**Kick-off: driverless electric taxi van**

A purchasing body for several city transport authorities is tendering for shared taxis that run without a driver. We will bid with an electric passenger van, 2,000 a year. Depot staff must still be able to drive it by hand.

**Use**
- Six seats, one of them at the manual controls, plus luggage: 550 kg payload.
- 300 km of city work on one charge; CCS2 charging.
- 400 V drive, 170 kW peak; 120 km/h; a fully laden start on a 20% ramp.
- Outdoors all year, -30 to 60 °C.

**Size**
- At most 5.6 m long and 2.3 m high with all equipment, for the depot bays.
- Kerb mass at most 2,600 kg.
- Turning circle at most 13.5 m between kerbs.
- At least 150 mm ground clearance when laden and standing.
- The depots stock 215/60 R17 C tyres, so the wheels must take them.

**Boarding**
- Passengers board from the right. The everyday door is powered and may reach at most 0.2 m out from the van's side.
- For bulky loads, the right side must open to at least 1.6 m clear, measured along the van 1 m above the road.
- Every side door must open from inside without electrical power.

**Safety**
- After any single electrical fault the van must still steer and brake to a stop.
- Passengers must be able to stop it themselves.
- The sensors need a view all round, and must be replaceable without cutting or repainting the body.
- UN R11 (latches and hinges), R14 (belt anchorages) and R95 (side impact) apply.

**Service**
- The traction battery must come out in a normal workshop with a lift.

Layout, materials, processes and suppliers are open. Please come back with a layout, the sums behind it, and an honest list of what still needs testing.

**Design reasoning**

## What the brief loads

I budget 2,300 kg empty, so 2,850 kg laden. The rear seats and luggage put about 85% of the payload on the rear axle. That gives about 6.2 kN on each front wheel and 7.8 kN on each rear wheel, to be confirmed on scales.

- **Ramp:** 2,850 × 9.81 × 0.196 = 5.5 kN, plus 0.3 kN rolling. At a tyre radius of 0.34 m this is 1.96 kN m at the wheels.
- **Energy:** 300 km from 83 kWh allows 277 Wh/km, computer and heating included.

## Where the big things go

| Choice | Taken | Alternative, and why it loses |
|---|---|---|
| Battery | Flat pack between the axles | Behind the last row: 448 kg of modules fill the luggage space and lift load off the driven front wheels |
| Drive | Front | Rear: the unit's top is 634 mm above the road, 73 mm through the floor under the bench |
| Everyday door | Sliding | Hinged: a door over 1.1 m long swings more than 1 m out |
| Right side | No pillar between the doors | With a pillar, the larger opening is about 0.93 m |
| Rear springs | Two-stage leaves | Single 50 N/mm rate: 2.3 kN of payload a side uses 46 of 80 mm bump travel |

Two 80 × 120 × 3 box rails run the length of the van, 800 mm apart. Cross-members tie them to the sills, and the pack hangs below.

## Gearing the motor to the front wheels

The bought motor gives 336 N m at peak and 150 N m lasting. Two gear pairs, 21/63 and 23/69 teeth, make 9:1.

| Axis | Needs | Has |
|---|---|---|
| Front wheels | 1.96 kN m on the ramp | 336 × 9 = 3.02 kN m peak |
| Steering rack | 2 × 0.8 × 6.2 kN × 93 mm (tyre patch and scrub radius) / 146 mm = 6.3 kN standing, about 8.8 kN at full lock | 12 kN peak, 6 kN lasting |
| Sliding door | 45 kg × 9.81 × 0.196 = 87 N on the ramp, plus friction | 250 N rated, 450 N peak |

The second gear pair is the tight spot. Its tooth force is 1,008 N m / 34.5 mm = 29.2 kN. Tooth-root stress is 29,200 / (36 × 3 × 0.33) = 820 MPa, close to what case-hardened teeth stand, so their root and flank life must be worked out before release. At lasting torque it is 366 MPa. The left countershaft bearing sees at most about 26 kN, against roughly 36 kN static capacity.

The pinion has its own two roller bearings, and the rotor's sliding spline brings it torque only. Both bearings are pressed on at the bench. Pressed on inside the case, about 2.8 kN would pass through the rollers.

## Springs that leave room for shafts and payload

In front, the coil-over stands on the upper wishbone, because the half-shaft crosses the space above the lower one. The upper arm is therefore 25 mm plate and the lower 15 mm. The coil is compressed 75 mm: 75 × 120 = 9.0 kN, or 5.1 kN at the wheel through the 137/240 lever.

At the rear, a 70 × 70 × 5 tube joins the wheels. Its bending moment is 7.8 kN × 250 mm = 1.95 kN m, which gives 81 MPa, or 242 MPa in a threefold bump. The second leaf stage starts after 10 mm, so the payload uses 10 + 1,800/110 = 26 mm.

## Opening the side without a pillar

The slider's lower rail slants outward by 5°, and a 250 mm swing arm carries its rear. Fully open, it stands about 145 mm out.

A 10 mm hardened post in each meeting edge is meant to do the missing pillar's work, with an intrusion beam across each side door. The right front door latches to both the sill and the roof rail. Each post narrows to about 24 mm behind the handle recess, and that is its weakest section.

Inside releases work the latches by cable. The slider's also throws out the clutch of the motor that pulls it shut.

## A sealed 83 kWh pack

Eight 51 V, 203 Ah modules in series give 83 kWh. They sit on cold plates in a welded aluminium tray of 1,800 × 1,400 mm. Thirty-six screws hold the lid on butyl cord. Ten M10 bolts hold the pack to the sills, so it lowers onto a lift table.

The 5 kW heater needs nearly an hour to warm 560 kg by 30 °C, so winter starts need preheating on the charger.

## What each family is made of

| Pieces | Material | Process |
|---|---|---|
| Rails, sills, pillars, rear beam | S355 tube | Sawn, drilled, welded |
| Wishbones, spring seats, brackets | S355 | Cut, welded |
| Floors, firewall | DC01, 1.2–1.5 mm | Cut, welded |
| Outer panels | DC01, 0.8 mm | Drawn, trimmed |
| Door posts and beams | Wear steel 450 HB, 10 mm | Laser cut |
| Knuckles | Ductile iron | Cast, machined |
| Wheels, gear case | A356 | Cast, machined |
| Gears and shafts | 16MnCr5 | Turned, hobbed, hardened |
| Battery tray | 6063-T6, 5052-H32 | Sawn or cut, welded |
| Bumpers, liners | PP | Moulded |
| Front sensor cover | PA6 | Moulded |
| Door cards, dashboard | ABS | Thermoformed |

At 2,000 vans a year, drawing dies are worthwhile for the curved skins. The frame stays in straight tube and flat plate, held in welding fixtures. Castings need draft and machining stock, and moulded screw bosses need draft.

Motor, inverter, differential, half-shafts, steering rack, hubs, brakes, dampers, springs, seats, glass, lamps, door drives, sensors and computer are bought.

## Two of almost everything that stops the van

Two 12 V supplies each feed one rack winding, one brake unit and one computer input. Each brake unit serves one front wheel and the opposite rear wheel. With one circuit, grip limits braking to about 0.8 × (6.2 + 7.8) = 11.2 kN, or 3.9 m/s².

Stop buttons on the dashboard and in two roof consoles are wired in series and open the battery contactors. Steering and brakes keep their 12 V.

The two control harnesses run along opposite floor edges under tread strips. Orange power cables leave the front of the pack. Leads to the hinged doors hang in loops long enough for the full swing, and grommets line the passages through firewall and floor. Brake hoses loop beside the steering axis.

## Building and reaching it

1. Weld the frame, floor, pillars and skins, then paint.
2. Fit the cabin equipment, seats and roof sensors.
3. Raise the battery, the front module with its drive unit, and the rear axle from below.
4. Fit wings, bonnet, bumpers, doors, glass and wheels.

The front module hangs on eight M14 bolts, and a ninth holds the drive unit's rear mount to the frame. The sensor covers are screwed from inside the cabin. The computer is reached through the rear doors, and fluids through a hatch in the dash deck.

## Check against the brief

| Target | Verdict |
|---|---|
| Six seats, 550 kg | Six seats: met. Payload: to be tested; the rear beam reaches 242 MPa in a threefold bump, against 355; weld fatigue at its spring seats must be worked out |
| Driving by hand | To be tested: wheel and pedals act through the computer |
| 300 km | To be tested |
| CCS2, 400 V | Met: Combo 2 inlet; 8 × 51 = 408 V |
| 170 kW peak | Not met: 170 kW / 410 V = 415 A passes through pack connectors rated at 300 A, which allow only 300 × 410 = 123 kW. Before release the connectors, service plug, cables and module links must all be sized for 415 A plus what the drive's losses and the pack's voltage sag add |
| 120 km/h | Met: 135 km/h at 9,450 rpm; 120 km/h takes about 46 kW (drag coefficient 0.4, 4 m²) of 123 kW |
| 20% laden start | Met on torque; needs tyre grip of about 0.55 |
| -30 to 60 °C | To be tested |
| Length 5.6 m | Met: about 5.05 m over front lip and rear hinges |
| Height 2.3 m | Met: about 2.05 m |
| Kerb mass 2,600 kg | To be tested: 2,300 kg is a budget |
| Turning circle 13.5 m | Met: about 12.1 m |
| Clearance 150 mm | Not shown: about 170 mm laden assumes a tyre radius of 340 mm; if the maker's laden radius is under 320 mm, the subframe must go up |
| 215/60 R17 C tyres | Met: 17 × 6.5J rims |
| Door reach 0.2 m | Met: about 0.15 m, at the rear edge as it swings out |
| Opening 1.6 m | Not met for a load carried straight in: the body's side opens to about 1.8 m with both doors open, but the front door stops at 70°, and beside its outer edge only about 1.55 m is left, so a longer load must go in at an angle. The production hinge must stop at 75°, which adds 1,010 × (cos 70° − cos 75°) = 84 mm and makes about 1.63 m; the door's front edge must then be checked against the wing and the notch in the wheel arch liner |
| Doors open without power | Met by cable releases; effort to be tested |
| Steer and brake after one fault | Not met: supplies, rack windings and brake units are doubled, but one computer commands them; a second must be added that can steer and stop the van alone |
| Passenger stop | Buttons over both rear rows and on the dashboard; reach when belted to be tested |
| All-round view | To be tested |
| Sensors replaceable | Met where screwed on or snapped in; the windscreen camera is bonded to the glass, and must get a clip-in bracket |
| R11, R14, R95 | To be tested, R95 with the stronger door posts; belts and anchorages are not in the model yet, and must take R14's 13.5 kN per strap |
| Battery removal | Met: ten bolts, from below; it passes the rockers with 5 mm a side, so it must be lowered straight |

Weak spots:
- The pillarless side depends on thin posts and latches until the crash test. Neither door may be released until its post is a closed section that the handle recess no longer cuts into, and posts and latches are sized for the R95 impact; this will add weight.
- One rack winding gives about 6 kN, too little to turn the wheels at standstill on a dry road; the force needed while rolling to a stop must be worked out.
- The floor is 564 mm above the road and there is no ramp, so wheelchair users cannot board unaided; whether a ramp is needed is still to be asked of the buyer.
- The front door windows do not open; the buyer must say if they should.

The model does not yet have the changes required above: it still has the 300 A pack connectors and the current path sized with them, the 70° front door stop, and the flat door posts cut by the handle recess, with their present latches. It has one computer, a bonded windscreen camera and no seat belts.

design.py (build123d, millimetres) builds the pieces and their assembly, and ends with product, the parts list, where each made piece names the folder of its shop programs. Its other words: bodies: what moves as one, the first standing still; joins: how the copies of a body hold; joints: a tree, each at 0 in the pose drawn; stops: copies that meet at the end of a range; loops: pins that close a linkage; couples: gears, screws, belts and cables; rolls: how it runs on the floor; springs: their two ends; cables: drawn only; order: each copy with the way it comes from, and how far; show: about six seconds of the product at work; carries: the load of its use; yearly: how many are made in a year; spec: the ratings, loads, sizes and flows of such a product; drives: what moves each axis; tools: tool points with their payload; tolerances: datums, sizes and fits that matter, by piece. Part 1 of 10:

FILE: design.py
"""Driverless electric taxi van. Origin: on the road under the front axle; +x to the tail, +y to the van's right, z up.

Lists of places give the right-hand copies first. Body panels are drawn in the van's own frame, as is usual for them."""

import math
from functools import cache, partial, wraps
from types import SimpleNamespace

from build123d import *
from build123d.topology import SkipClean


WHEELBASE, TRACK, AXLE_Z = 3100, 1700, 340
SIDES = (1, -1)
PITCH = {3: 0.5, 4: 0.7, 5: 0.8, 6: 1, 8: 1.25, 10: 1.5, 12: 1.75, 14: 2, 20: 2.5}
FINE = 1.5  # the pitch of wheel bolts, ball studs and bulkhead fittings
X, Y, Z = Vector(1, 0, 0), Vector(0, 1, 0), Vector(0, 0, 1)


# ---------------------------------------------------------------- sketches, features and places

def sin(degrees):
    return math.sin(math.radians(degrees))


def cos(degrees):
    return math.cos(math.radians(degrees))


def ring_of(count, radius, first=0):
    return [(radius * cos(first + 360 * k / count), radius * sin(first + 360 * k / count)) for k in range(count)]


def grid(xs, ys):
    return [(x, y) for y in ys for x in xs]


def flipped(points):
    """An outline's mirror image about its second axis, run backwards."""
    return [(-p[0], *p[1:]) for p in reversed(points)]


def winding(points):
    return math.copysign(1, sum(p[0] * q[1] - p[1] * q[0] for p, q in zip(points, points[1:] + points[:1])))


def profile(points, radius=0):
    """A face in XY. A corner is (x, y) or (x, y, its radius); (x, y, "arc") is the middle of an arc between its neighbours."""
    nodes, points = [], points if winding(points) > 0 else points[::-1]
    for k, p in enumerate(points):
        before, after, r = points[k - 1], points[(k + 1) % len(points)], p[2] if len(p) > 2 else radius
        here = Vector(*p[:2])
        a, b = (Vector(*before[:2]) - here).normalized(), (Vector(*after[:2]) - here).normalized()
        half = a.get_angle(b) / 2
        if r == "arc" or not r or half > 89.9 or "arc" in (before[-1], after[-1]):
            nodes.append((here, r == "arc"))
        else:
            leg = r * cos(half) / sin(half)
            nodes += [(here + a * leg, False), (here + (a + b).normalized() * (r / sin(half) - r), True), (here + b * leg, False)]
    edges = []
    for k, (p, middle) in enumerate(nodes):
        q, next_middle = nodes[(k + 1) % len(nodes)]
        if middle:
            o = nodes[k - 1][0]
            edges.append(Edge.make_three_point_arc(o, p, q) if (p - o).cross(q - o).length > 0.01 * (q - o).length else Edge.make_line(o, q))
        elif not next_middle and (q - p).length > 1e-6:
            edges.append(Edge.make_line(p, q))
    return Face(Wire(edges))


def grown(points, by):
    """The outline moved outward."""
    turn, out = winding(points), []
    for k, p in enumerate(points):
        a, b = (Vector(*p[:2]) - Vector(*points[k - 1][:2])).normalized(), (Vector(*points[(k + 1) % len(points)][:2]) - Vector(*p[:2])).normalized()
        q = Vector(*p[:2]) + (a + b).cross(Z) * (turn * by / (1 + a.dot(b)))
        out.append((q.X, q.Y, *(max(r + by * math.copysign(1, a.cross(b).Z * turn), 0.5) if r else 0 for r in p[2:])))
    return out


def oblong(x0, x1, y0, y1, radius=0):
    return [(x0, y0, radius), (x1, y0, radius), (x1, y1, radius), (x0, y1, radius)]


def brick(x0, x1, y0, y1, z0, z1, radius=0, along=None):
    """A block with its edges along one axis rounded, or all of them, which then meet in mitres."""
    solid = Solid.make_box(abs(x1 - x0), abs(y1 - y0), abs(z1 - z0), Plane((min(x0, x1), min(y0, y1), min(z0, z1))))
    if radius and not along:
        return common(*(brick(x0, x1, y0, y1, z0, z1, radius, axis) for axis in (Axis.X, Axis.Y, Axis.Z)))
    return solid.fillet(radius, solid.edges().filter_by(along)) if radius else solid


def common(solid, *others):
    for other in others:
        solid &= other
    return solid


def rod(start, end, diameter):
    way = Vector(end) - Vector(start)
    return Solid.make_cylinder(diameter / 2, way.length, Plane(Vector(start), z_dir=way))


def ball(centre, diameter):
    return Pos(Vector(centre)) * Solid.make_sphere(diameter / 2)


def prism(outline, plane, low, high, radius=0):
    return Solid.extrude(plane.offset(low) * profile(outline, radius), plane.z_dir * (high - low))


def built(*features, less=(), then=()):
    """A part from its features, less its holes and pockets, with what stands in those."""
    with BuildPart() as part:
        add(list(features), clean=False)
        if less:
            add(list(less), mode=Mode.SUBTRACT, clean=False)
        if then:
            add(list(then), clean=False)
    return part.part


def unmerged(function):
    """The faces that its booleans give are kept as they come; the tiles of a sculpted skin don't merge."""
    @wraps(function)
    def call(*sizes, **named):
        before, SkipClean.clean = SkipClean.clean, False
        try:
            return function(*sizes, **named)
        finally:
            SkipClean.clean = before
    return call


def turned(points):
    """A profile of (radius, height) turned about Z."""
    with BuildPart() as part:
        with BuildSketch(Plane.XZ):
            add(profile(points))
        revolve(axis=Axis.Z)
    return part.part


def sleeve(bore, outside, low, high):
    return turned([(bore / 2, low), (outside / 2, low), (outside / 2, high), (bore / 2, high)])


def plate(outline, thickness, holes=(), windows=(), radius=0):
    """A flat piece on XY; holes are (x, y, diameter)."""
    with BuildPart() as part:
        with BuildSketch():
            add(profile(outline, radius))
            for window in windows:
                add(profile(window), mode=Mode.SUBTRACT)
            for x, y, diameter in holes:
                with Locations((x, y)):
                    Circle(diameter / 2, mode=Mode.SUBTRACT)
        extrude(amount=thickness)
    return part.part


def sized(points, diameter):
    return [(x, y, diameter) for x, y in points]


def tube(section, length, bevel=0, holes=()):
    """Box section (width, height, wall) along X, both ends sawn at one bevel; holes are (start, end, diameter)."""
    width, height, wall = section
    over = height * abs(math.tan(math.radians(bevel)))
    with BuildPart() as part:
        with BuildSketch(Plane.YZ.offset(-over)):
            RectangleRounded(width, height, 2 * wall)
            RectangleRounded(width - 2 * wall, height - 2 * wall, wall, mode=Mode.SUBTRACT)
        extrude(amount=length + 2 * over)
        if bevel:
            split(bisect_by=Plane((0, 0, 0), z_dir=(cos(bevel), 0, -sin(bevel))), keep=Keep.TOP)
            split(bisect_by=Plane((length, 0, 0), z_dir=(cos(bevel), 0, -sin(bevel))), keep=Keep.BOTTOM)
        for hole in holes:
            add(rod(*hole), mode=Mode.SUBTRACT)
    return part.part


def channel(section, length, holes=()):
    """Channel (width, height, wall) along X, its back on Z = 0."""
    width, height, wall = section
    half = [(width / 2, 0), (width / 2, height), (width / 2 - wall, height), (width / 2 - wall, wall)]
    return built(prism(half + flipped(half), Plane.YZ, 0, length), less=[rod(*hole) for hole in holes])


def aim(origin, z_dir, x_dir=None):
    return Plane(Vector(origin), x_dir=x_dir, z_dir=Vector(z_dir)).location


def hand(point, side):
    """A point or direction of the right side, on either side."""
    x, y, z = point
    return Vector(x, side * y, z)


def both(points, z_dir, x_dir=None):
    """Places at these points of the right side, then at their mirror images."""
    return [aim(hand(p, s), hand(z_dir, s), x_dir and hand(x_dir, s)) for s in SIDES for p in points]


def across(x, thickness, sides=SIDES):
    """Places of a plate drawn in (y, z) that stands from x to x + thickness."""
    return [aim((x if s > 0 else x + thickness, 0, 0), X * s, Y * s) for s in sides]


def lengthwise(y, thickness):
    """Places of a plate drawn in (x, z) that stands from y outward by its thickness."""
    return [aim((0, y + thickness, 0), -Y, X), aim((0, -y, 0), -Y, X)]


def left(part):
    with BuildPart() as other:
        add(part.mirror(Plane.XZ), clean=False)
    return other.part


def bores(taps):
    """The holes for a list of threads (diameter, mouth, end)."""
    return [rod(mouth, end, d) for d, mouth, end in taps]


def threads(taps, male=False, pitch=None):
    return [{"male": male, "d": d, "pitch": pitch or PITCH[d], "from": list(mouth), "to": list(end)} for d, mouth, end in taps]


# ---------------------------------------------------------------- standard parts

HEX = {6: (10, 4, 5.2), 8: (13, 5.3, 6.8), 10: (16, 6.4, 8.4), 12: (18, 7.5, 10.8), 14: (21, 8.8, 12.8), 20: (30, 12.5, 18)}  # across flats, bolt head, nut


@cache
def hex_bolt(d, length):
    with BuildPart() as part:
        with BuildSketch():
            RegularPolygon(HEX[d][0] / 2, 6, major_radius=False)
        extrude(amount=HEX[d][1])
        Cylinder(d / 2, length, align=(Align.CENTER, Align.CENTER, Align.MAX))
    return part.part


@cache
def lock_nut(d):
    flats, _, height = HEX[d]
    with BuildPart() as part:
        with BuildSketch():
            RegularPolygon(flats / 2, 6, major_radius=False)
        extrude(amount=height)
        Cylinder(0.45 * flats, height + 0.3 * d, align=(Align.CENTER, Align.CENTER, Align.MIN))
        Hole(d / 2)
    return part.part


@cache
def round_screw(d, length, head, height):
    return turned([(0, -length), (d / 2, -length), (d / 2, 0), (head / 2, 0), (head / 2, height), (0, height)])


def tapping_screw():
    return round_screw(4.8, 16, 9.1, 3.9)


RIVET_HOLE, RIVET_LONG = 9, 14
RIVET_THREAD = [(6, (0, 0, 0), (0, 0, -RIVET_LONG))]


@cache
def make_rivet_nut():
    """Flush with the wall at z = 0; drawn without the bulge that setting raises behind the wall."""
    return sleeve(6, RIVET_HOLE, -RIVET_LONG, 0)


def bearing_ring(size, outer):
    """The outer ring is drawn with its rollers; the inner ring's lip, at the shaft's shoulder, bears on their ends."""
    bore, outside, width = size
    race, lip, deep = (bore + 0.35 * (outside - bore)) / 2, (bore + 0.5 * (outside - bore)) / 2, 2.5
    if outer:
        return turned([(lip + 0.5, 0), (outside / 2, 0), (outside / 2, width), (race + 0.05, width), (race + 0.05, deep + 0.05), (lip + 0.5, deep + 0.05)])
    return turned([(bore / 2, 0), (lip, 0), (lip, deep), (race, deep), (race, width), (bore / 2, width)])


# ---------------------------------------------------------------- rails and pivots

RAIL = (80, 120, 3)
RAIL_Y, RAIL_LOW, RAIL_FRONT, RAIL_REAR = 400, 400, -740, 3940
RAIL_TOP, RAIL_MID, RAIL_OUT, RAIL_IN = RAIL_LOW + RAIL[1], RAIL_LOW + RAIL[1] / 2, RAIL_Y + RAIL[0] / 2, RAIL_Y - RAIL[0] / 2
RADIATOR_X = -660
BRACKET, BRACKET_LONG, BRACKET_REACH = (60, 70, 5), 60, 45
END_PLAY = 0.8  # at one end of a bush between welded cheeks, before its bolt is tightened
BUSH_OUT, BUSH_LONG, EYE_OUT, EYE_LONG, PIVOT_BORE = 32, 49.9, 45, 40, 14.1
GRIP = 0.08  # interference of bushes, ball joints and the counter wheel


@cache
def make_rail():
    x, liner = RADIATOR_X - RAIL_FRONT, [((x - RAIL_FRONT, -RAIL[0] / 2, 0), (x - RAIL_FRONT, RAIL[0] / 2, 0), RIVET_HOLE) for x, _ in FRONT_LINER_SCREWS]
    return tube(RAIL, RAIL_REAR - RAIL_FRONT, holes=[((x, 0, RAIL[1] / 2), (x, 0, RAIL[1] / 2 - 5), RIVET_HOLE), *liner])


@cache
def make_pivot_bracket():
    half = BRACKET[0] / 2
    return channel(BRACKET, BRACKET_LONG, [((BRACKET_LONG / 2, -half, BRACKET_REACH), (BRACKET_LONG / 2, half, BRACKET_REACH), 14.5)])


def bracket_at(pivot, axis, out):
    """A bracket round a pivot; out points from its back to the pivot."""
    along = axis.cross(out)
    return aim(Vector(pivot) - out * BRACKET_REACH - along * (BRACKET_LONG / 2), out, along)


@cache
def make_pivot_bush(long=BUSH_LONG):
    half, eye = long / 2, EYE_LONG / 2
    return turned([(PIVOT_BORE / 2, -half), (12, -half), (BUSH_OUT / 2, -eye), (BUSH_OUT / 2, eye), (12, half - END_PLAY), (PIVOT_BORE / 2, half - END_PLAY)])


@cache
def make_wishbone_eye():
    half, bore = EYE_LONG / 2, (BUSH_OUT - GRIP) / 2
    return turned([(bore + 0.5, -half), (EYE_OUT / 2, -half), (EYE_OUT / 2, half), (bore + 0.5, half), (bore, half - 0.5), (bore, 0.5 - half)])


# ---------------------------------------------------------------- front subframe and double wishbones

SUB, SUB_Z, SUB_Y, SUB_FRONT, SUB_REAR, SUB_POST = (50, 60, 3), 215, 325, -340, 330, (50, 50, 3)
SUB_TOP, SUB_HALF, FOOT, PAD = SUB_Z + SUB[1] / 2, RAIL_Y + SUB[0] / 2 + 5, 10, 20
SUB_BOLTS = [(-48, 0), (48, 0)]
SUB_FEET = [(x, RAIL_Y) for x in (SUB_FRONT, SUB_REAR)]
LOWER_PIVOT, LOWER_BALL, LOWER_SPREAD = Vector(0, SUB_Y + SUB[0] / 2 + BRACKET_REACH, SUB_Z), Vector(0, 765, SUB_Z), 150
UPPER_PIVOT, UPPER_BALL, UPPER_SPREAD = Vector(12, RAIL_OUT + BRACKET_REACH, 485), Vector(12, 725, 485), 130
LOWER_THICK, UPPER_THICK, CUP_OUT, CUP_BORE, CUP_HIGH, STUD_NECK, LUG = 15, 25, 55, 42, 26, 32, 22  # the upper arm carries the spring
STRUT_LOW, STRUT_TOP = Vector(12, 622, UPPER_BALL.Z + UPPER_THICK / 2 + BRACKET_REACH), Vector(12, 590, 930)
STRUT_LONG, STRUT_WAY = (STRUT_TOP - STRUT_LOW).length, (STRUT_TOP - STRUT_LOW).normalized()
WHEEL_TRAVEL = 80
FRONT_STROKE, REAR_STROKE, DAMPER_GUIDE, PISTON = (44, 51), (57, 77), 8, 20  # a damper's way to its bump and to its rebound stop, which end the wheel's travel
FRONT_DAMPER_BODY, REAR_DAMPER_BODY = 250, 270
COIL_WIRE, COIL_OUT, COIL_SEAT, COIL_FITTED = 16, 120, 100, 235


@cache
def make_subframe_cross_tube():
    return tube(SUB, 2 * SUB_HALF)


@cache
def make_subframe_side_tube():
    return tube(SUB, SUB_REAR - SUB_FRONT - SUB[0])


@cache
def make_subframe_post():
    return tube(SUB_POST, RAIL_LOW - PAD - FOOT - SUB_TOP)


@cache
def make_subframe_foot():
    return plate(oblong(-70, 70, -32, 32, 10), FOOT, sized(SUB_BOLTS, 15.5))


@cache
def make_subframe_pad():
    return plate(oblong(-72, 72, -32, 32, 10), PAD, sized(SUB_BOLTS, 14))


GUSSET = 5
GUSSET_AT = [Pos(s * p.X, 0, z) * Rot(0, 0, 90 - 90 * s) for s in SIDES for p in (X * -LOWER_SPREAD, X * LOWER_SPREAD) for z in (SUB_TOP, SUB_TOP - SUB[1] - GUSSET)]


@cache
def make_bracket_gusset():
    """Above and below each bracket of a lower wishbone; closes it into a box against the braking force, and ends over the bolt, clear of the tie rod."""
    root = SUB_Y + SUB[0] / 2
    return plate(mirrored([(60, root - 13, 5), (60, root, 5), (BRACKET[0] / 2 + 3, root + BRACKET_REACH + 3, 5)]), GUSSET)


def wishbone(spread, reach, window, thickness):
    """Two legs that end against their eyes, and a nose that cradles the ball joint's cup."""
    root, leg, cradle = EYE_OUT / 2, EYE_LONG / 2 - 2, CUP_OUT / 2
    right = [(cradle * cos(25), reach - cradle * sin(25)), (34, reach - 14, 3), (44, reach - 90, 150), (spread + leg, root + 45, 40), (spread + leg, root), (spread - leg, root), (spread - leg, root + 25, 25)]
    return plate([*right, (0, window, 45), *flipped(right), (0, reach - cradle, "arc")], thickness)


@cache
def make_lower_wishbone():
    return wishbone(LOWER_SPREAD, LOWER_BALL.Y - LOWER_PIVOT.Y, 230, LOWER_THICK)


@cache
def make_upper_wishbone():
    return wishbone(UPPER_SPREAD, UPPER_BALL.Y - UPPER_PIVOT.Y, 105, UPPER_THICK)


def arm_at(pivot, thickness):
    return [Pos(hand(pivot - Z * (thickness / 2), s)) * Rot(0, 0, 90 - 90 * s) for s in SIDES]


LOWER_EYES, UPPER_EYES = [LOWER_PIVOT + X * (k * LOWER_SPREAD) for k in (-1, 1)], [UPPER_PIVOT + X * (k * UPPER_SPREAD) for k in (-1, 1)]


@cache
def make_ball_joint_cup():
    half, bore = CUP_HIGH / 2, (CUP_BORE - GRIP) / 2
    return turned([(bore + 0.5, -half), (CUP_OUT / 2, -half), (CUP_OUT / 2, half), (bore + 0.5, half), (bore, half - 0.5), (bore, 0.5 - half)])


CLIP_GROOVE, CLIP_THICK = 39.5, 1.75


@cache
def make_ball_joint_socket():
    """The wheel's load presses its flange onto the cup; a circlip holds it the other way."""
    half, seat = CUP_HIGH / 2, CUP_BORE / 2
    groove = [(seat, -half - CLIP_THICK - 0.1), (CLIP_GROOVE / 2, -half - CLIP_THICK - 0.1), (CLIP_GROOVE / 2, -half), (seat, -half)]
    return built(turned([(0, -half - 7), (seat - 2, -half - 7), (seat, -half - 5), *groove, (seat, half), (25, half), (25, half + 3), (20, half + 3), (14, 7), (0, 7)]), less=[ball((0, 0, 0), 30.1)])


@cache
def make_ball_joint_circlip():
    low = -CUP_HIGH / 2 - CLIP_THICK
    return built(sleeve(CLIP_GROOVE, 48.5, low, low + CLIP_THICK), less=[brick(0, 30, -2, 2, low, low + CLIP_THICK)])


STUD_THREAD = [(14, (0, 0, STUD_NECK + LUG - 3), (0, 0, STUD_NECK + LUG + 19))]
STUD_SEAT, STUD_TAPER = 22, 10  # the large end of its seat, and one in ten


def stud_radius(depth):
    return (STUD_SEAT - depth / STUD_TAPER) / 2


@cache
def make_ball_joint_stud():
    """Its taper ends short of the lug's far side, so that the nut draws it tight."""
    (_, (_, _, end), (_, _, tip)), = STUD_THREAD
    shank = turned([(0, 0), (8.5, 0), (8.5, 13), (stud_radius(-3), STUD_NECK - 3), (stud_radius(end - STUD_NECK), end), (7, end), (7, tip), (0, tip)])
    return built(ball((0, 0, 0), 30), shank)


STUD_NUT_THREAD = [(14, (0, 0, 0), (0, 0, 16))]


@cache
def make_stud_nut():
    return built(lock_nut(14) & brick(-20, 20, -20, 20, 0, 16), turned([(7, 0), (14.5, 0), (14.5, 2), (10, 4), (7, 4)]))


BALL_JOINT_AT = [aim(hand(p, s), way) for s in SIDES for p, way in ((LOWER_BALL, Z), (UPPER_BALL, -Z))]


def damper_body(long, stroke, seat=0):
    """From its eye at the origin along Z."""
    top = long - DAMPER_GUIDE
    eye = [rod((-15, 0, 0), (15, 0, 0), 36), rod((-BUSH_LONG / 2, 0, 0), (BUSH_LONG / 2 - END_PLAY, 0, 0), 24), rod((0, 0, 10), (0, 0, 45), 22), rod((0, 0, 42), (0, 0, long), 48)]
    perch = [turned([(20, seat - 14), (COIL_OUT / 2 + 2, seat - 5), (COIL_OUT / 2 + 2, seat), (43, seat), (42, seat + 10), (20, seat + 10)])] if seat else []
    return built(*eye, *perch, less=[rod((-30, 0, 0), (30, 0, 0), PIVOT_BORE), rod((0, 0, top), (0, 0, long), 18.1), rod((0, 0, top - PISTON - sum(stroke)), (0, 0, top), 36.1)])


def damper_rod(long, body, stroke, seat=0):
    piston = body - DAMPER_GUIDE - stroke[1] - PISTON
    eye = [rod((-15, 0, long), (15, 0, long), 36), rod((-BUSH_LONG / 2, 0, long), (BUSH_LONG / 2 - END_PLAY, 0, long), 24), rod((0, 0, piston), (0, 0, long - 10), 18), rod((0, 0, piston), (0, 0, piston + PISTON), 36)]
    perch = [turned([(0, seat - 10), (42, seat - 10), (43, seat), (COIL_OUT / 2 + 2, seat), (COIL_OUT / 2 + 2, seat + 5), (0, seat + 14)])] if seat else []
    return built(*eye, *perch, less=[rod((-30, 0, long), (30, 0, long), PIVOT_BORE)])


@cache
def make_front_damper_body():
    return damper_body(FRONT_DAMPER_BODY, FRONT_STROKE, COIL_SEAT)


@cache
def make_front_damper_rod():
    return damper_rod(STRUT_LONG, FRONT_DAMPER_BODY, FRONT_STROKE, COIL_SEAT + COIL_FITTED)


@cache
def make_coil_spring():
    return sleeve(COIL_OUT - 2 * COIL_WIRE, COIL_OUT, 0, COIL_FITTED)

TOWER_THICK, BRACE_HALF, BRACE_Z = 6, 490, 965


@cache
def make_spring_tower():
    y, z = STRUT_TOP.Y, STRUT_TOP.Z
    outline = [(RAIL_IN, RAIL_TOP), (RAIL_OUT - 6, RAIL_TOP), (RAIL_OUT + 55, 640, 60), (RAIL_OUT + 55, z - 30, 30), (y + 28, z - 30, 20), (y + 28, z + 35, 25), (RAIL_IN + 50, z + 75, 60), (RAIL_IN, z - 60, 100)]
    return plate(outline, TOWER_THICK, [(y, z, 14.5)])


@cache
def make_tower_brace():
    return tube(SUB_POST, 2 * BRACE_HALF)


# ---------------------------------------------------------------- knuckles, hubs and brakes

KNUCKLE_IN, KNUCKLE_OUT, DRAFT, SPOT, SPOT_DEEP, LUG_STOCK, LUG_TIP, LUG_FLAT = 796, 816, 1.5, 20, 2, 4, 22, 15
HUB_FLANGE, HUB_FACE, HUB_PILOT, DISC_HAT = 14, 888, 80, 7
HUB_BOLTS, CALIPER_BOLTS = grid((-46, 46), (-46, 46)), [(-105, -55), (-105, 55)]
WHEEL_BOLTS = ring_of(6, 65)
CLAMP_HOLE, KNUCKLE_CLAMPS = (6.6, 18, 5), [(-100, 0), (95, -10), (12, 68)]  # counterbored, for the milling fixture
TRACK_BALL, RACK_BALL = Vector(150, 745, 285), Vector(200, 382, 290)
STEER_WAY = Plane((0, 0, AXLE_Z), x_dir=X, z_dir=-Y)  # sketches about the hub's axis, in (x, height over the axle); depth is -y
KNUCKLE_LUGS = [(LOWER_BALL, 1), (UPPER_BALL, -1), (TRACK_BALL, 1)]  # each ball, and the way of its stud
KNUCKLE_OUTLINE = [(-30, -98, 10), (30, -98, 10), (75, -62, 30), (178, -28, 10), (178, 4, 10), (80, 50, 40), (42, 118, 10), (-18, 118, 10), (-62, 76, 15), (-124, 76, 16), (-124, -76, 16), (-62, -76, 15)]


def drafted(outline, plane, low, high, lean=DRAFT):
    """The outline at low, narrowing to high by the draft."""
    face = plane.offset(low) * profile(outline)
    return Solid.extrude_taper(face if face.normal_at().dot(plane.z_dir) * (high - low) > 0 else -face, plane.z_dir * (high - low), lean)


def clamp_hole():
    through, seat, deep = CLAMP_HOLE
    return turned([(0, 0), (seat / 2, 0), (seat / 2, deep), (through / 2, deep + 0.3 * (seat - through)), (through / 2, 25), (0, 25)])


def lug_span(centre, way):
    return sorted((centre.Z + way * STUD_NECK, centre.Z + way * (STUD_NECK + LUG)))


def knuckle_blank(stock=0):
    """A plate round the hub with three lugs that reach inboard; as cast, they end level, to stand on."""
    lugs = []
    for centre, way in KNUCKLE_LUGS:
        low, high = (z - AXLE_Z for z in lug_span(centre, way))
        lugs.append(drafted(oblong(centre.X - 24, centre.X + 24, low - LUG_STOCK, high + LUG_STOCK, 6), STEER_WAY, 6 - KNUCKLE_OUT, LUG_TIP - (UPPER_BALL if stock else centre).Y))
    slope = stock * math.tan(math.radians(DRAFT))
    return [drafted(grown(KNUCKLE_OUTLINE, slope), STEER_WAY, -KNUCKLE_OUT - stock, SPOT_DEEP - KNUCKLE_IN), *lugs]


def knuckle_holes():
    """The hub's pilot, spot-faced bolt holes, and each lug's taper between two milled flats."""
    cast = KNUCKLE_IN - SPOT_DEEP
    holes = [rod((0, cast, AXLE_Z), (0, KNUCKLE_OUT, AXLE_Z), HUB_PILOT + 0.04)]
    holes += [rod((x, cast, AXLE_Z + z), (x, end, AXLE_Z + z), d) for x, z in HUB_BOLTS + CALIPER_BOLTS for end, d in ((KNUCKLE_OUT, 13.5), (KNUCKLE_IN, SPOT))]
    holes += [aim((x, KNUCKLE_OUT, AXLE_Z + z), -Y) * clamp_hole() for x, z in KNUCKLE_CLAMPS]
    for centre, way in KNUCKLE_LUGS:
        (x, y, _), (low, high) = centre, lug_span(centre, way)
        seat = aim(centre + Z * (way * STUD_NECK), Z * way) * Solid.make_cone(stud_radius(0), stud_radius(LUG), LUG)
        holes += [seat, *(brick(x - 30, x + 30, y - 30, y + LUG_FLAT, a, b) for a, b in ((low - 8, low), (high, high + 8)))]
    return holes


@cache
def make_right_knuckle():
    return built(*knuckle_blank(), less=knuckle_holes())


@cache
def make_left_knuckle():
    return left(make_right_knuckle())


SPOKE_TURN = (28, 0)  # front, rear


def corner_at(y, turns=(0, 0)):
    """Places on the four wheels' axes, Z outward: right front, right rear, left front, left rear."""
    return [aim((x, s * y, AXLE_Z), Y * s, X) * Rot(0, 0, turn) for s in SIDES for x, turn in zip((0, WHEELBASE), turns)]


HUB_TAPS = [(12, (x, y, 0), (x, y, HUB_FLANGE)) for x, y in HUB_BOLTS]
WHEEL_TAPS = [(14, (x, y, HUB_FACE - KNUCKLE_OUT), (x, y, HUB_FACE - KNUCKLE_OUT - 16)) for x, y in WHEEL_BOLTS]
SPLINE = 30


@cache
def make_hub_housing():
    return built(prism(oblong(-60, 60, -60, 60, 14), Plane.XY, 0, HUB_FLANGE), sleeve(60, HUB_PILOT, -12, 50), less=[rod((0, 0, -12), (0, 0, 50), 60.1), *bores(HUB_TAPS)])


@cache
def make_hub():
    face = HUB_FACE - KNUCKLE_OUT
    return built(turned([(SPLINE / 2, -18), (34, -18), (34, -12.1), (30, -12.1), (30, 50.1), (36, 50.1), (40, face - 16), (80, face - 16), (80, face), (39, face), (39, face + 14), (30, face + 14), (30, face - 6), (SPLINE / 2, face - 6)]), less=bores(WHEEL_TAPS))

DISC_RADIUS, DISC_THICK, DISC_BACK = 152, 26, 836


@cache
def make_brake_disc():
    back = DISC_BACK - HUB_FACE
    hat = turned([(39.1, 0), (82, 0), (82, back), (DISC_RADIUS, back), (DISC_RADIUS, back + DISC_THICK), (89, back + DISC_THICK), (89, DISC_HAT), (39.1, DISC_HAT)])
    return built(hat, less=[rod((x, y, 0), (x, y, DISC_HAT), 15.5) for x, y in WHEEL_BOLTS])

CALIPER_TAPS = [(12, (x, y, 0), (x, y, 17)) for x, y in CALIPER_BOLTS]


@cache
def make_brake_caliper():
    back = DISC_BACK - KNUCKLE_OUT
    body = prism([(-92, -70, 8), (-150, -82, 20), (-186, 0, 150), (-150, 82, 20), (-92, 70, 8)], Plane.XY, 0, back + DISC_THICK + 20)
    return built(body, rod((-154, 0, -34), (-154, 0, 5), 52), less=[rod((0, 0, back - 0.3), (0, 0, back + DISC_THICK + 0.3), 2 * DISC_RADIUS + 6), *bores(CALIPER_TAPS)])


# ---------------------------------------------------------------- wheels: 215/60 R17 C tyres at their loaded radius, on 17 x 6.5J FH2 rims to ISO 4000-2

BEAD, FLANGE_HIGH, RIM_HALF, WELL_DEEP, SEAT_TAPER = 436.6 / 2, 17.5, 82.5, 18.3, 5
LIP, WELL, WELL_EDGE, HUMP, HUMP_AT, RIM_EDGE = BEAD + FLANGE_HIGH, BEAD - WELL_DEEP, RIM_HALF - 44.5, 218, RIM_HALF - 21, RIM_HALF + 11
SEAT_FROM, SEAT_LAND, SEAT_TO = HUMP_AT + 4, 2, RIM_HALF - 3
VALVE_HOLE, VALVE_WALL, VALVE_RECESS = 11.3, 4, 19  # for a snap-in valve to ISO 7295, in the well's sloping wall
VALVE_SHOULDER = VALVE_WALL + 0.3 * (VALVE_RECESS - VALVE_HOLE)
VALVE_AT = aim((WELL + 7, 0, WELL_EDGE + 7), Z - X, Y)
WHEEL_SEAT, WHEEL_FRONT, SPOKE_DEEP, CAP_BORE, WHEEL_PILOT = HUB_FACE + DISC_HAT - TRACK / 2, 100, 28, 66, 78.1
BOLT_SEAT, BOLT_POCKET, WINDOW_DRAFT = WHEEL_SEAT + 18, 32, 4
BOLT_HOLE, BOLT_CONE = 15.5, 26  # 60 degree seats
CONE_DEEP = (BOLT_CONE - BOLT_HOLE) / 2 * cos(30) / sin(30)
WHEEL_WINDOW = [(44, 8, 4), (156, 64, 12), (225, 27, 8)]  # half of one, in (radius, across)
FORK_WINDOW = [(203, 0, 3), (225, 27, 3), (225, -27, 3)]


def seat_radius(z):
    return BEAD - (RIM_HALF - z) * sin(SEAT_TAPER) / cos(SEAT_TAPER)


def bead_seat(stock=0):
    """From the flat hump's inner foot over the tapered seat to the flange, whose radius of 9.5 is drawn as two facets."""
    foot, top = seat_radius(SEAT_FROM + SEAT_LAND), seat_radius(SEAT_TO)
    seat = [(foot + stock, SEAT_FROM + 0.1), (top + stock, SEAT_TO - 0.1)] if stock else [(foot, SEAT_FROM + SEAT_LAND)]
    return [(foot - 1, HUMP_AT - 5), (HUMP, HUMP_AT - 1), (HUMP, HUMP_AT + 1), (foot, SEAT_FROM), *seat, (top, SEAT_TO), (top + 2, RIM_HALF), (LIP - 9, RIM_HALF + 0.3), (LIP - 2.8, RIM_HALF + 3.3), (LIP, RIM_HALF + 10)]


def rim_outside(stock=0):
    """The tyre's side of the rim, from the inner flange to the outer."""
    inner = [(r, -z, *c) for r, z, *c in bead_seat(stock)[::-1]]
    well = [(BEAD - 7, -RIM_HALF + 34), (BEAD - 9, 0), (WELL, WELL_EDGE - 26), (WELL, WELL_EDGE), (WELL + 14, WELL_EDGE + 14)]
    return [(LIP, -RIM_EDGE), *inner, *well, *bead_seat(stock), (LIP, WHEEL_FRONT)]


def wheel_front():
    """The face, from the lip to the cap's bore."""
    return [(LIP, WHEEL_FRONT), (150, WHEEL_FRONT + 5, 400), (CAP_BORE / 2, WHEEL_FRONT - 12)]


def wheel_back(stock=0):
    """The brake's side, from the hub's face to the inner flange."""
    back = WHEEL_FRONT - SPOKE_DEEP
    return [*[(82, WHEEL_SEAT - stock)] * (stock > 0), (82, WHEEL_SEAT), (100, back, 20), (WELL - 14, back + 2), (WELL - 9, back - 3), (WELL - 7, WELL_EDGE - 29), (BEAD - 18, -3), (BEAD - 15.5, -RIM_HALF + 33), (BEAD - 8, -RIM_HALF + 24), (BEAD - 7, -RIM_HALF + 1), (BEAD + 1, -RIM_HALF - 8), (LIP - 6, -RIM_EDGE)]


def wheel_windows():
    """Six windows between the spokes, which run out as pockets over the hub and the rim, a pocket in each fork, and a groove along each spoke."""
    top, floor, bottom = WHEEL_FRONT + 6, WHEEL_FRONT - 9, WHEEL_SEAT + 8
    room = prism([(40, top), (40, BOLT_SEAT + 7), (88, BOLT_SEAT + 7), (89, bottom), (WELL - 20, bottom), (WELL - 19, RIM_HALF - 4), (BEAD - 8, floor + 2), (LIP, floor + 2), (LIP, top)], Plane.XZ, -80, 80)
    window = drafted(WHEEL_WINDOW + [(r, -a, c) for r, a, c in WHEEL_WINDOW[::-1]], Plane.XY, top, bottom, WINDOW_DRAFT) & room
    fork = drafted(FORK_WINDOW, Plane.XY, top, floor + 2, WINDOW_DRAFT)
    groove = drafted(oblong(56, 198, -4, 4, 3), Plane.XY, top, top - 20, WINDOW_DRAFT) - Pos(0, 0, -2) * prism([*wheel_front(), (CAP_BORE / 2, 0), (LIP, 0)], Plane.XZ, -10, 10)
    return [Rot(0, 0, 60 * k + turn) * cut for k in range(6) for turn, cut in ((0, window), (30, fork), (30, groove))]


def wheel_hollows():
    """Cored from behind: a pocket in the hub under each spoke, and one in each fork; their corners are cut for round."""
    whole = lambda half: [(r, -a) for r, a in half] + half[::-1]
    pockets = [drafted(whole([(47, 3), (50, 6.6), (72, 11), (77, 6)]), Plane.XY, WHEEL_SEAT - 5, 76, 2), drafted(whole([(118, 2.5), (176, 26.5), (184, 21)]), Plane.XY, 66, 92, 2)]
    return [Rot(0, 0, 60 * k + 30) * pocket for k in range(6) for pocket in pockets]


@cache
def wheel_blank():
    return turned([*rim_outside(), *wheel_front()[1:], (0, WHEEL_FRONT - 12), (0, WHEEL_SEAT), *wheel_back()])


@cache
def make_wheel():
    with BuildPart() as part:
        add(wheel_blank())
        add(wheel_windows() + wheel_hollows(), mode=Mode.SUBTRACT)
        add([rod((0, 0, 0), (0, 0, WHEEL_SEAT + 13), WHEEL_PILOT), rod((0, 0, 0), (0, 0, WHEEL_FRONT), CAP_BORE)], mode=Mode.SUBTRACT)
        add([rod((x, y, a), (x, y, b), d) for x, y in WHEEL_BOLTS for a, b, d in ((0, BOLT_SEAT, BOLT_HOLE), (BOLT_SEAT, WHEEL_FRONT + 8, BOLT_POCKET))], mode=Mode.SUBTRACT)
        add([Pos(x, y, BOLT_SEAT - CONE_DEEP) * Solid.make_cone(BOLT_HOLE / 2, BOLT_CONE / 2, CONE_DEEP) for x, y in WHEEL_BOLTS], mode=Mode.SUBTRACT)
        add(VALVE_AT * turned([(0, -3), (VALVE_HOLE / 2, -3), (VALVE_HOLE / 2, VALVE_WALL), (VALVE_RECESS / 2, VALVE_SHOULDER), (VALVE_RECESS / 2, 60), (0, 60)]), mode=Mode.SUBTRACT)
    return part.part


WHEEL_BOLT_THREAD = [(14, (0, 0, -CONE_DEEP - 4), (0, 0, -42))]


@cache
def make_wheel_bolt():
    """Its origin is at the rim of its cone."""
    end = WHEEL_BOLT_THREAD[0][2][2]
    cone = turned([(0, end), (7, end), (7, -CONE_DEEP), (BOLT_HOLE / 2, -CONE_DEEP), (BOLT_CONE / 2, 0), (BOLT_CONE / 2, 2), (0, 2)])
    return built(cone, prism(ring_of(6, 9.5 / cos(30)), Plane.XY, 2, 16))


@cache
def make_tyre_valve():
    """Pulled through from the tyre's side until its rubber bead springs out; the core is not drawn."""
    neck = 1.04 * VALVE_HOLE / 2
    return turned([(1.5, -6), (8.5, -6), (9.5, -5), (9.5, -0.3), (neck, -0.3), (neck, VALVE_WALL + 0.2), (7.5, VALVE_WALL + 1.2), (4.5, 26), (3.9, 26), (3.9, 32), (5, 32), (5, 43), (4, 44), (0, 44), (0, 42), (1.5, 42)])


@cache
def make_tyre():
    """The bead is drawn as moulded, before it is stretched onto its seat."""
    crown, wide, groove, bead = AXLE_Z, 108, 7, BEAD - 3
    tread = [p for y in (64, 22) for p in ((crown, y + 5), (crown - groove, y + 3), (crown - groove, y - 3), (crown, y - 5))]
    half = [(bead, RIM_HALF - 14), (bead + 0.7, RIM_HALF - 6), (BEAD + 5, RIM_HALF), (LIP - 7, RIM_HALF + 0.3), (LIP + 1, RIM_HALF + 5), (LIP + 8, wide - 7), (280, wide + 3, 140), (crown - 21, wide - 6), (crown - 10, wide - 10), (crown - 3, wide - 19), (crown, wide - 31), *tread]
    lining = [(crown - 18, 72), (crown - 32, 90), (280, wide - 8), (LIP + 8, RIM_HALF - 6)]
    other = lambda points: [(r, -z, *c) for r, z, *c in reversed(points)]
    sipes = [Rot(0, 0, 10 * k) * brick(crown - groove, crown, -2.5, 2.5, s * 74, s * wide) for k in range(36) for s in SIDES]
    return built(turned(half + other(half) + other(lining) + lining), less=sipes)


VALVES = [at * VALVE_AT for at in corner_at(TRACK / 2, SPOKE_TURN)]


@cache
def make_centre_cap():
    """Its six legs snap behind the step of the wheel's pilot."""
    top, step, r = WHEEL_FRONT - 8, WHEEL_SEAT + 13, CAP_BORE / 2
    shell = turned([(0, top), (r + 0.3, top), (r + 1.5, top - 1.2), (r + 1.5, top - 3.7), (r - 0.1, top - 3.7), (r - 0.1, step), (r + 0.7, step), (r - 0.8, step - 4), (r - 1.7, step - 4), (r - 1.7, top - 2), (0, top - 2)])
    return built(shell, less=[Rot(0, 0, 60 * k) * brick(-40, 40, -8, 8, step - 5, top - 10) for k in range(3)])


# ---------------------------------------------------------------- steering rack and tie rods

RACK_TRAVEL, RACK_END, BRIDGE = 82, 280, 8  # turns the inner wheel 39 degrees and the outer 32: a circle of 12 m
RACK_FEET = grid((RACK_BALL.X - 22, RACK_BALL.X + 60), (-170, 170))
TIE_WAY = (TRACK_BALL - RACK_BALL).normalized()
RACK_TAPS = [(12, (x, y, SUB_TOP + BRIDGE), (x, y, SUB_TOP + BRIDGE + 20)) for x, y in RACK_FEET]


@cache
def make_rack_bridge():
    return plate(oblong(RACK_BALL.X - 45, SUB_REAR - 15, -SUB_Y - 10, SUB_Y + 10, 10), BRIDGE, sized(RACK_FEET, 13.5), [oblong(RACK_BALL.X - 10, SUB_REAR - 55, -120, 120, 20)])


@cache
def make_steering_rack_housing():
    x, z, floor = RACK_BALL.X, RACK_BALL.Z, SUB_TOP + BRIDGE
    folds = [(29 if k % 2 else 21, RACK_END - 70 + 7 * k) for k in range(11)]
    bellows = [aim((x, 0, z), Y * s) * turned([(0, RACK_END - 70), *folds, (0, RACK_END)]) for s in SIDES]
    feet = [brick(x - 36, x + 74, y - 16, y + 16, floor, floor + 26, 8, Axis.Z) for y in (-170, 170)]
    motor = [rod((x + 30, -90, floor + 6), (x + 30, -90, z + 60), 90), rod((x + 62, -90, z + 38), (x + 62, 90, z + 38), 84), brick(x + 25, x + 105, -30, 110, z + 70, z + 100, 6)]
    return built(rod((x, -RACK_END + 65, z), (x, RACK_END - 65, z), 48), *bellows, *feet, *motor, less=[rod((x, -RACK_END, z), (x, RACK_END, z), 28.1), *bores(RACK_TAPS)])


@cache
def make_steering_rack_bar():
    end = RACK_BALL.Y
    cups = [rod((0, s * (RACK_END + RACK_TRAVEL), 0), (0, s * (end + 6), 0), 40) for s in SIDES]
    return built(rod((0, 20 - end, 0), (0, end - 20, 0), 28), *cups, less=[ball((0, s * end, 0), 28.1) for s in SIDES])


@cache
def make_tie_rod():
    long = math.hypot(TRACK_BALL.X - RACK_BALL.X, TRACK_BALL.Y - RACK_BALL.Y)
    end = Vector(long, 0, TRACK_BALL.Z - RACK_BALL.Z)
    return built(ball((0, 0, 0), 28), rod((0, 0, 0), end, 14), rod(end * 0.68, end, 20), rod(end - Z * 20, end + Z * 7, 42), less=[ball(end, 30.1)])


# ---------------------------------------------------------------- drive unit: 9:1 in two stages

FIRST, SECOND = (2.5, 21, 63), (3, 23, 69)
BACKLASH = 0.12
COUNTER = (-SECOND[0] * (SECOND[1] + SECOND[2]) / 2, 0)  # shaft centres in (x, height over the axle)
MOTOR_ANGLE = 126
MOTOR = (COUNTER[0] + FIRST[0] * (FIRST[1] + FIRST[2]) / 2 * cos(MOTOR_ANGLE), FIRST[0] * (FIRST[1] + FIRST[2]) / 2 * sin(MOTOR_ANGLE))
CASE_IN, CASE_WALL, CASE_OUT, CASE_FLANGE, FLANGE_WIDE = 56, 8, 84, 14, 28
DIFF_BEARING, COUNTER_BEARING, PINION_BEARING, SEAL, BEARING_GRIP = (55, 90, 18), (30, 62, 16), (35, 62, 14), (36, 56, 8), 0.02
LEAD_IN = 0.8  # the chamfer at the mouth of a seat and the end of a journal
CASE_ROOM = [(0, 0, 115), (*MOTOR, 58), (*COUNTER, 92)]  # circles that the room is drawn round
CASE_BOLTS, CASE_DOWELS = [0.02, 0.2, 0.3, 0.4, 0.48, 0.63, 0.72, 0.82, 0.92], [0.25, 0.77]  # shares of the way round the flange
MOTOR_BOLTS = ring_of(6, 42)
MOTOR_RADIUS, MOTOR_END, MOTOR_PILOT, SHAFT, SPOT_FACE = 118, 335, 50, 28, 60
MOUNT_EARS = [(SUB_FRONT, SUB_TOP + BRACKET_REACH - AXLE_Z), (200, RAIL_MID - AXLE_Z + 15)]
OIL_PLUGS, BREATHER, PLUG_BOSS = [(0, -96), (-72, -52)], (-105, 92), 26  # drain and level; 1.2 litres of oil, and liquid gasket on the flange and the motor's pad
MOUNT_Y, MOTOR_MOUNT_Y = -EYE_LONG / 2, 255
MOUNTS = [Vector(x, MOUNT_Y, AXLE_Z + z) for x, z in MOUNT_EARS] + [Vector(MOUNT_EARS[0][0], MOTOR_MOUNT_Y, AXLE_Z + MOUNT_EARS[0][1])]


def shaft_at(centre, y=0, way=1, turn=0):
    return aim((centre[0], y, AXLE_Z + centre[1]), Y * way, X) * Rot(0, 0, turn)


def teeth(module, count):
    """An involute gear's outline as hobbed, with a tooth on X."""
    pitch = module * count / 2
    base, tip, root = pitch * cos(20), pitch + module, pitch - 1.25 * module
    roll = lambda r: math.degrees(math.tan(math.acos(min(base / r, 1))) - math.acos(min(base / r, 1)))
    half = lambda r: 90 / count - math.degrees(BACKLASH / 2 / pitch) + roll(pitch) - roll(r)
    start = max(base, root + 0.42 * module)
    foot = min(half(start) + math.degrees(0.42 * module / root), 180 / count - 0.1)
    flank = [(root, foot), (root + 0.13 * module, half(start) + 0.3 * (foot - half(start)), "arc"), (start, half(start)), ((start + pitch) / 2, half((start + pitch) / 2), "arc"), (pitch, half(pitch)), (pitch + module / 2, half(pitch + module / 2), "arc"), (tip, half(tip))]
    tooth = [(r, -a, *arc) for r, a, *arc in flank] + flank[::-1]
    return [(r * cos(a + 360 * k / count), r * sin(a + 360 * k / count), *arc) for k in range(count) for r, a, *arc in tooth]


def gear(module, count, bore, width, holes=()):
    return plate(teeth(module, count), width, [(0, 0, bore), *holes])


FIRST_Y, FIRST_WIDE, SECOND_Y, SECOND_WIDE, WHEEL_SEAT_D, RING_BORE = 14, 30, -46, 36, 40, 104
RING_BOLTS, RING_HOLE, RING_SEAT = ring_of(12, 68), 13.5, RING_BORE + 0.03
SPLINE_BORE, SPLINE_WIDE, KEY, KEY_SUNK = 23, 6, (12, 8, 25), 5  # spline ISO 14, 6 x 23 x 28; key DIN 6885 (width, height, length)
COUNTER_STEPS = [(COUNTER_BEARING[0] + BEARING_GRIP, -CASE_IN - 15), (38, -CASE_IN), (SECOND[0] * (SECOND[1] + 2), SECOND_Y - 2), (50, SECOND_Y + SECOND_WIDE + 2), (WHEEL_SEAT_D + GRIP, FIRST_Y), (36, FIRST_Y + FIRST_WIDE), (COUNTER_BEARING[0] + BEARING_GRIP, CASE_IN)]  # diameter, from
RELIEF = 2
COUNTER_RELIEFS = [(COUNTER_BEARING[0] - 0.8, CASE_IN), (WHEEL_SEAT_D - 0.8, FIRST_Y), (COUNTER_BEARING[0] - 0.8, -CASE_IN - RELIEF)]


PINION_SEATS = (SPOT_FACE, -CASE_IN)  # the shoulders of its right and left bearing
PINION_STEPS = [(PINION_BEARING[0] + BEARING_GRIP, PINION_SEATS[1] - PINION_BEARING[2]), (42, PINION_SEATS[1]), (FIRST[0] * (FIRST[1] + 2), FIRST_Y - 2), (42, FIRST_Y + FIRST_WIDE + 2), (PINION_BEARING[0] + BEARING_GRIP, PINION_SEATS[0])]
PINION_END, PINION_RELIEFS = PINION_SEATS[0] + PINION_BEARING[2], [(PINION_BEARING[0] - 0.6, PINION_SEATS[0]), (PINION_BEARING[0] - 0.6, PINION_SEATS[1] - RELIEF)]
PINION_TURN, KEYWAY_TO = 180 - MOTOR_ANGLE * (1 + FIRST[2] / FIRST[1]) + 180 / FIRST[1], WHEEL_SEAT_D / 2 + 3.3


def spline_teeth(wide, reach):
    """The outline of six straight splines, joined within their bore."""
    half = wide / 2
    return [(r * cos(60 * k) - a * sin(60 * k), r * sin(60 * k) + a * cos(60 * k)) for k in range(6) for r, a in ((10, -half), (reach, -half), (reach, half), (10, half))]


def lead_in(diameter, at, way):
    """What a chamfer takes off a round end that faces this way along Z."""
    r = diameter / 2
    return turned([(r - LEAD_IN, at), (r + 1, at), (r + 1, at - way * (LEAD_IN + 1))])


def geared_shaft(steps, end, module, count):
    """Round steps (diameter, from), of which the third is a pinion."""
    ends = [y for _, y in steps[1:]] + [end]
    return [prism(teeth(module, count), Plane.XY, y, to) if k == 2 else rod((0, 0, y), (0, 0, to), d) for k, ((d, y), to) in enumerate(zip(steps, ends))]

@cache
def make_motor_pinion():
    """Runs in two bearings of its own; the rotor's spline slides into it and carries torque only."""
    journal, start = PINION_STEPS[0]
    spline = [rod((0, 0, start), (0, 0, PINION_END), SPLINE_BORE), prism(spline_teeth(SPLINE_WIDE, SHAFT / 2), Plane.XY, start, PINION_END)]
    reliefs = [sleeve(d, 40, y, y + RELIEF) for d, y in PINION_RELIEFS]
    return built(*geared_shaft(PINION_STEPS, PINION_END, *FIRST[:2]), less=[*spline, *reliefs, lead_in(journal, start, -1), lead_in(journal, PINION_END, 1)])


@cache
def make_counter_wheel():
    return built(gear(FIRST[0], FIRST[2], WHEEL_SEAT_D, FIRST_WIDE), less=[brick(0, KEYWAY_TO, -KEY[0] / 2, KEY[0] / 2, 0, FIRST_WIDE)])


KEY_MIDDLE, KEY_FLOOR = FIRST_Y + (FIRST_WIDE + RELIEF) / 2, WHEEL_SEAT_D / 2 - KEY_SUNK


@cache
def make_counter_key():
    wide, high, long = KEY
    with BuildPart() as part:
        with BuildSketch(Plane.YZ.offset(KEY_FLOOR)):
            with Locations((0, KEY_MIDDLE)):
                SlotOverall(long, wide, rotation=90)
        extrude(amount=high)
    return part.part


@cache
def make_countershaft():
    (journal, start), seat = COUNTER_STEPS[0], COUNTER_STEPS[4][0]
    chamfers = [lead_in(journal, start, -1), lead_in(journal, -start, 1), lead_in(seat, FIRST_Y + FIRST_WIDE, 1)]
    return built(*geared_shaft(COUNTER_STEPS, -start, *SECOND[:2]), less=[make_counter_key(), *(sleeve(d, 45, y, y + RELIEF) for d, y in COUNTER_RELIEFS), *chamfers])


@cache
def make_ring_gear():
    return gear(SECOND[0], SECOND[2], RING_SEAT, SECOND_WIDE, sized(RING_BOLTS, RING_HOLE))

RING_FACE, INNER_JOINT = SECOND_Y + SECOND_WIDE, 200
RING_TAPS = [(12, (x, y, RING_FACE), (x, y, RING_FACE + 16)) for x, y in RING_BOLTS]
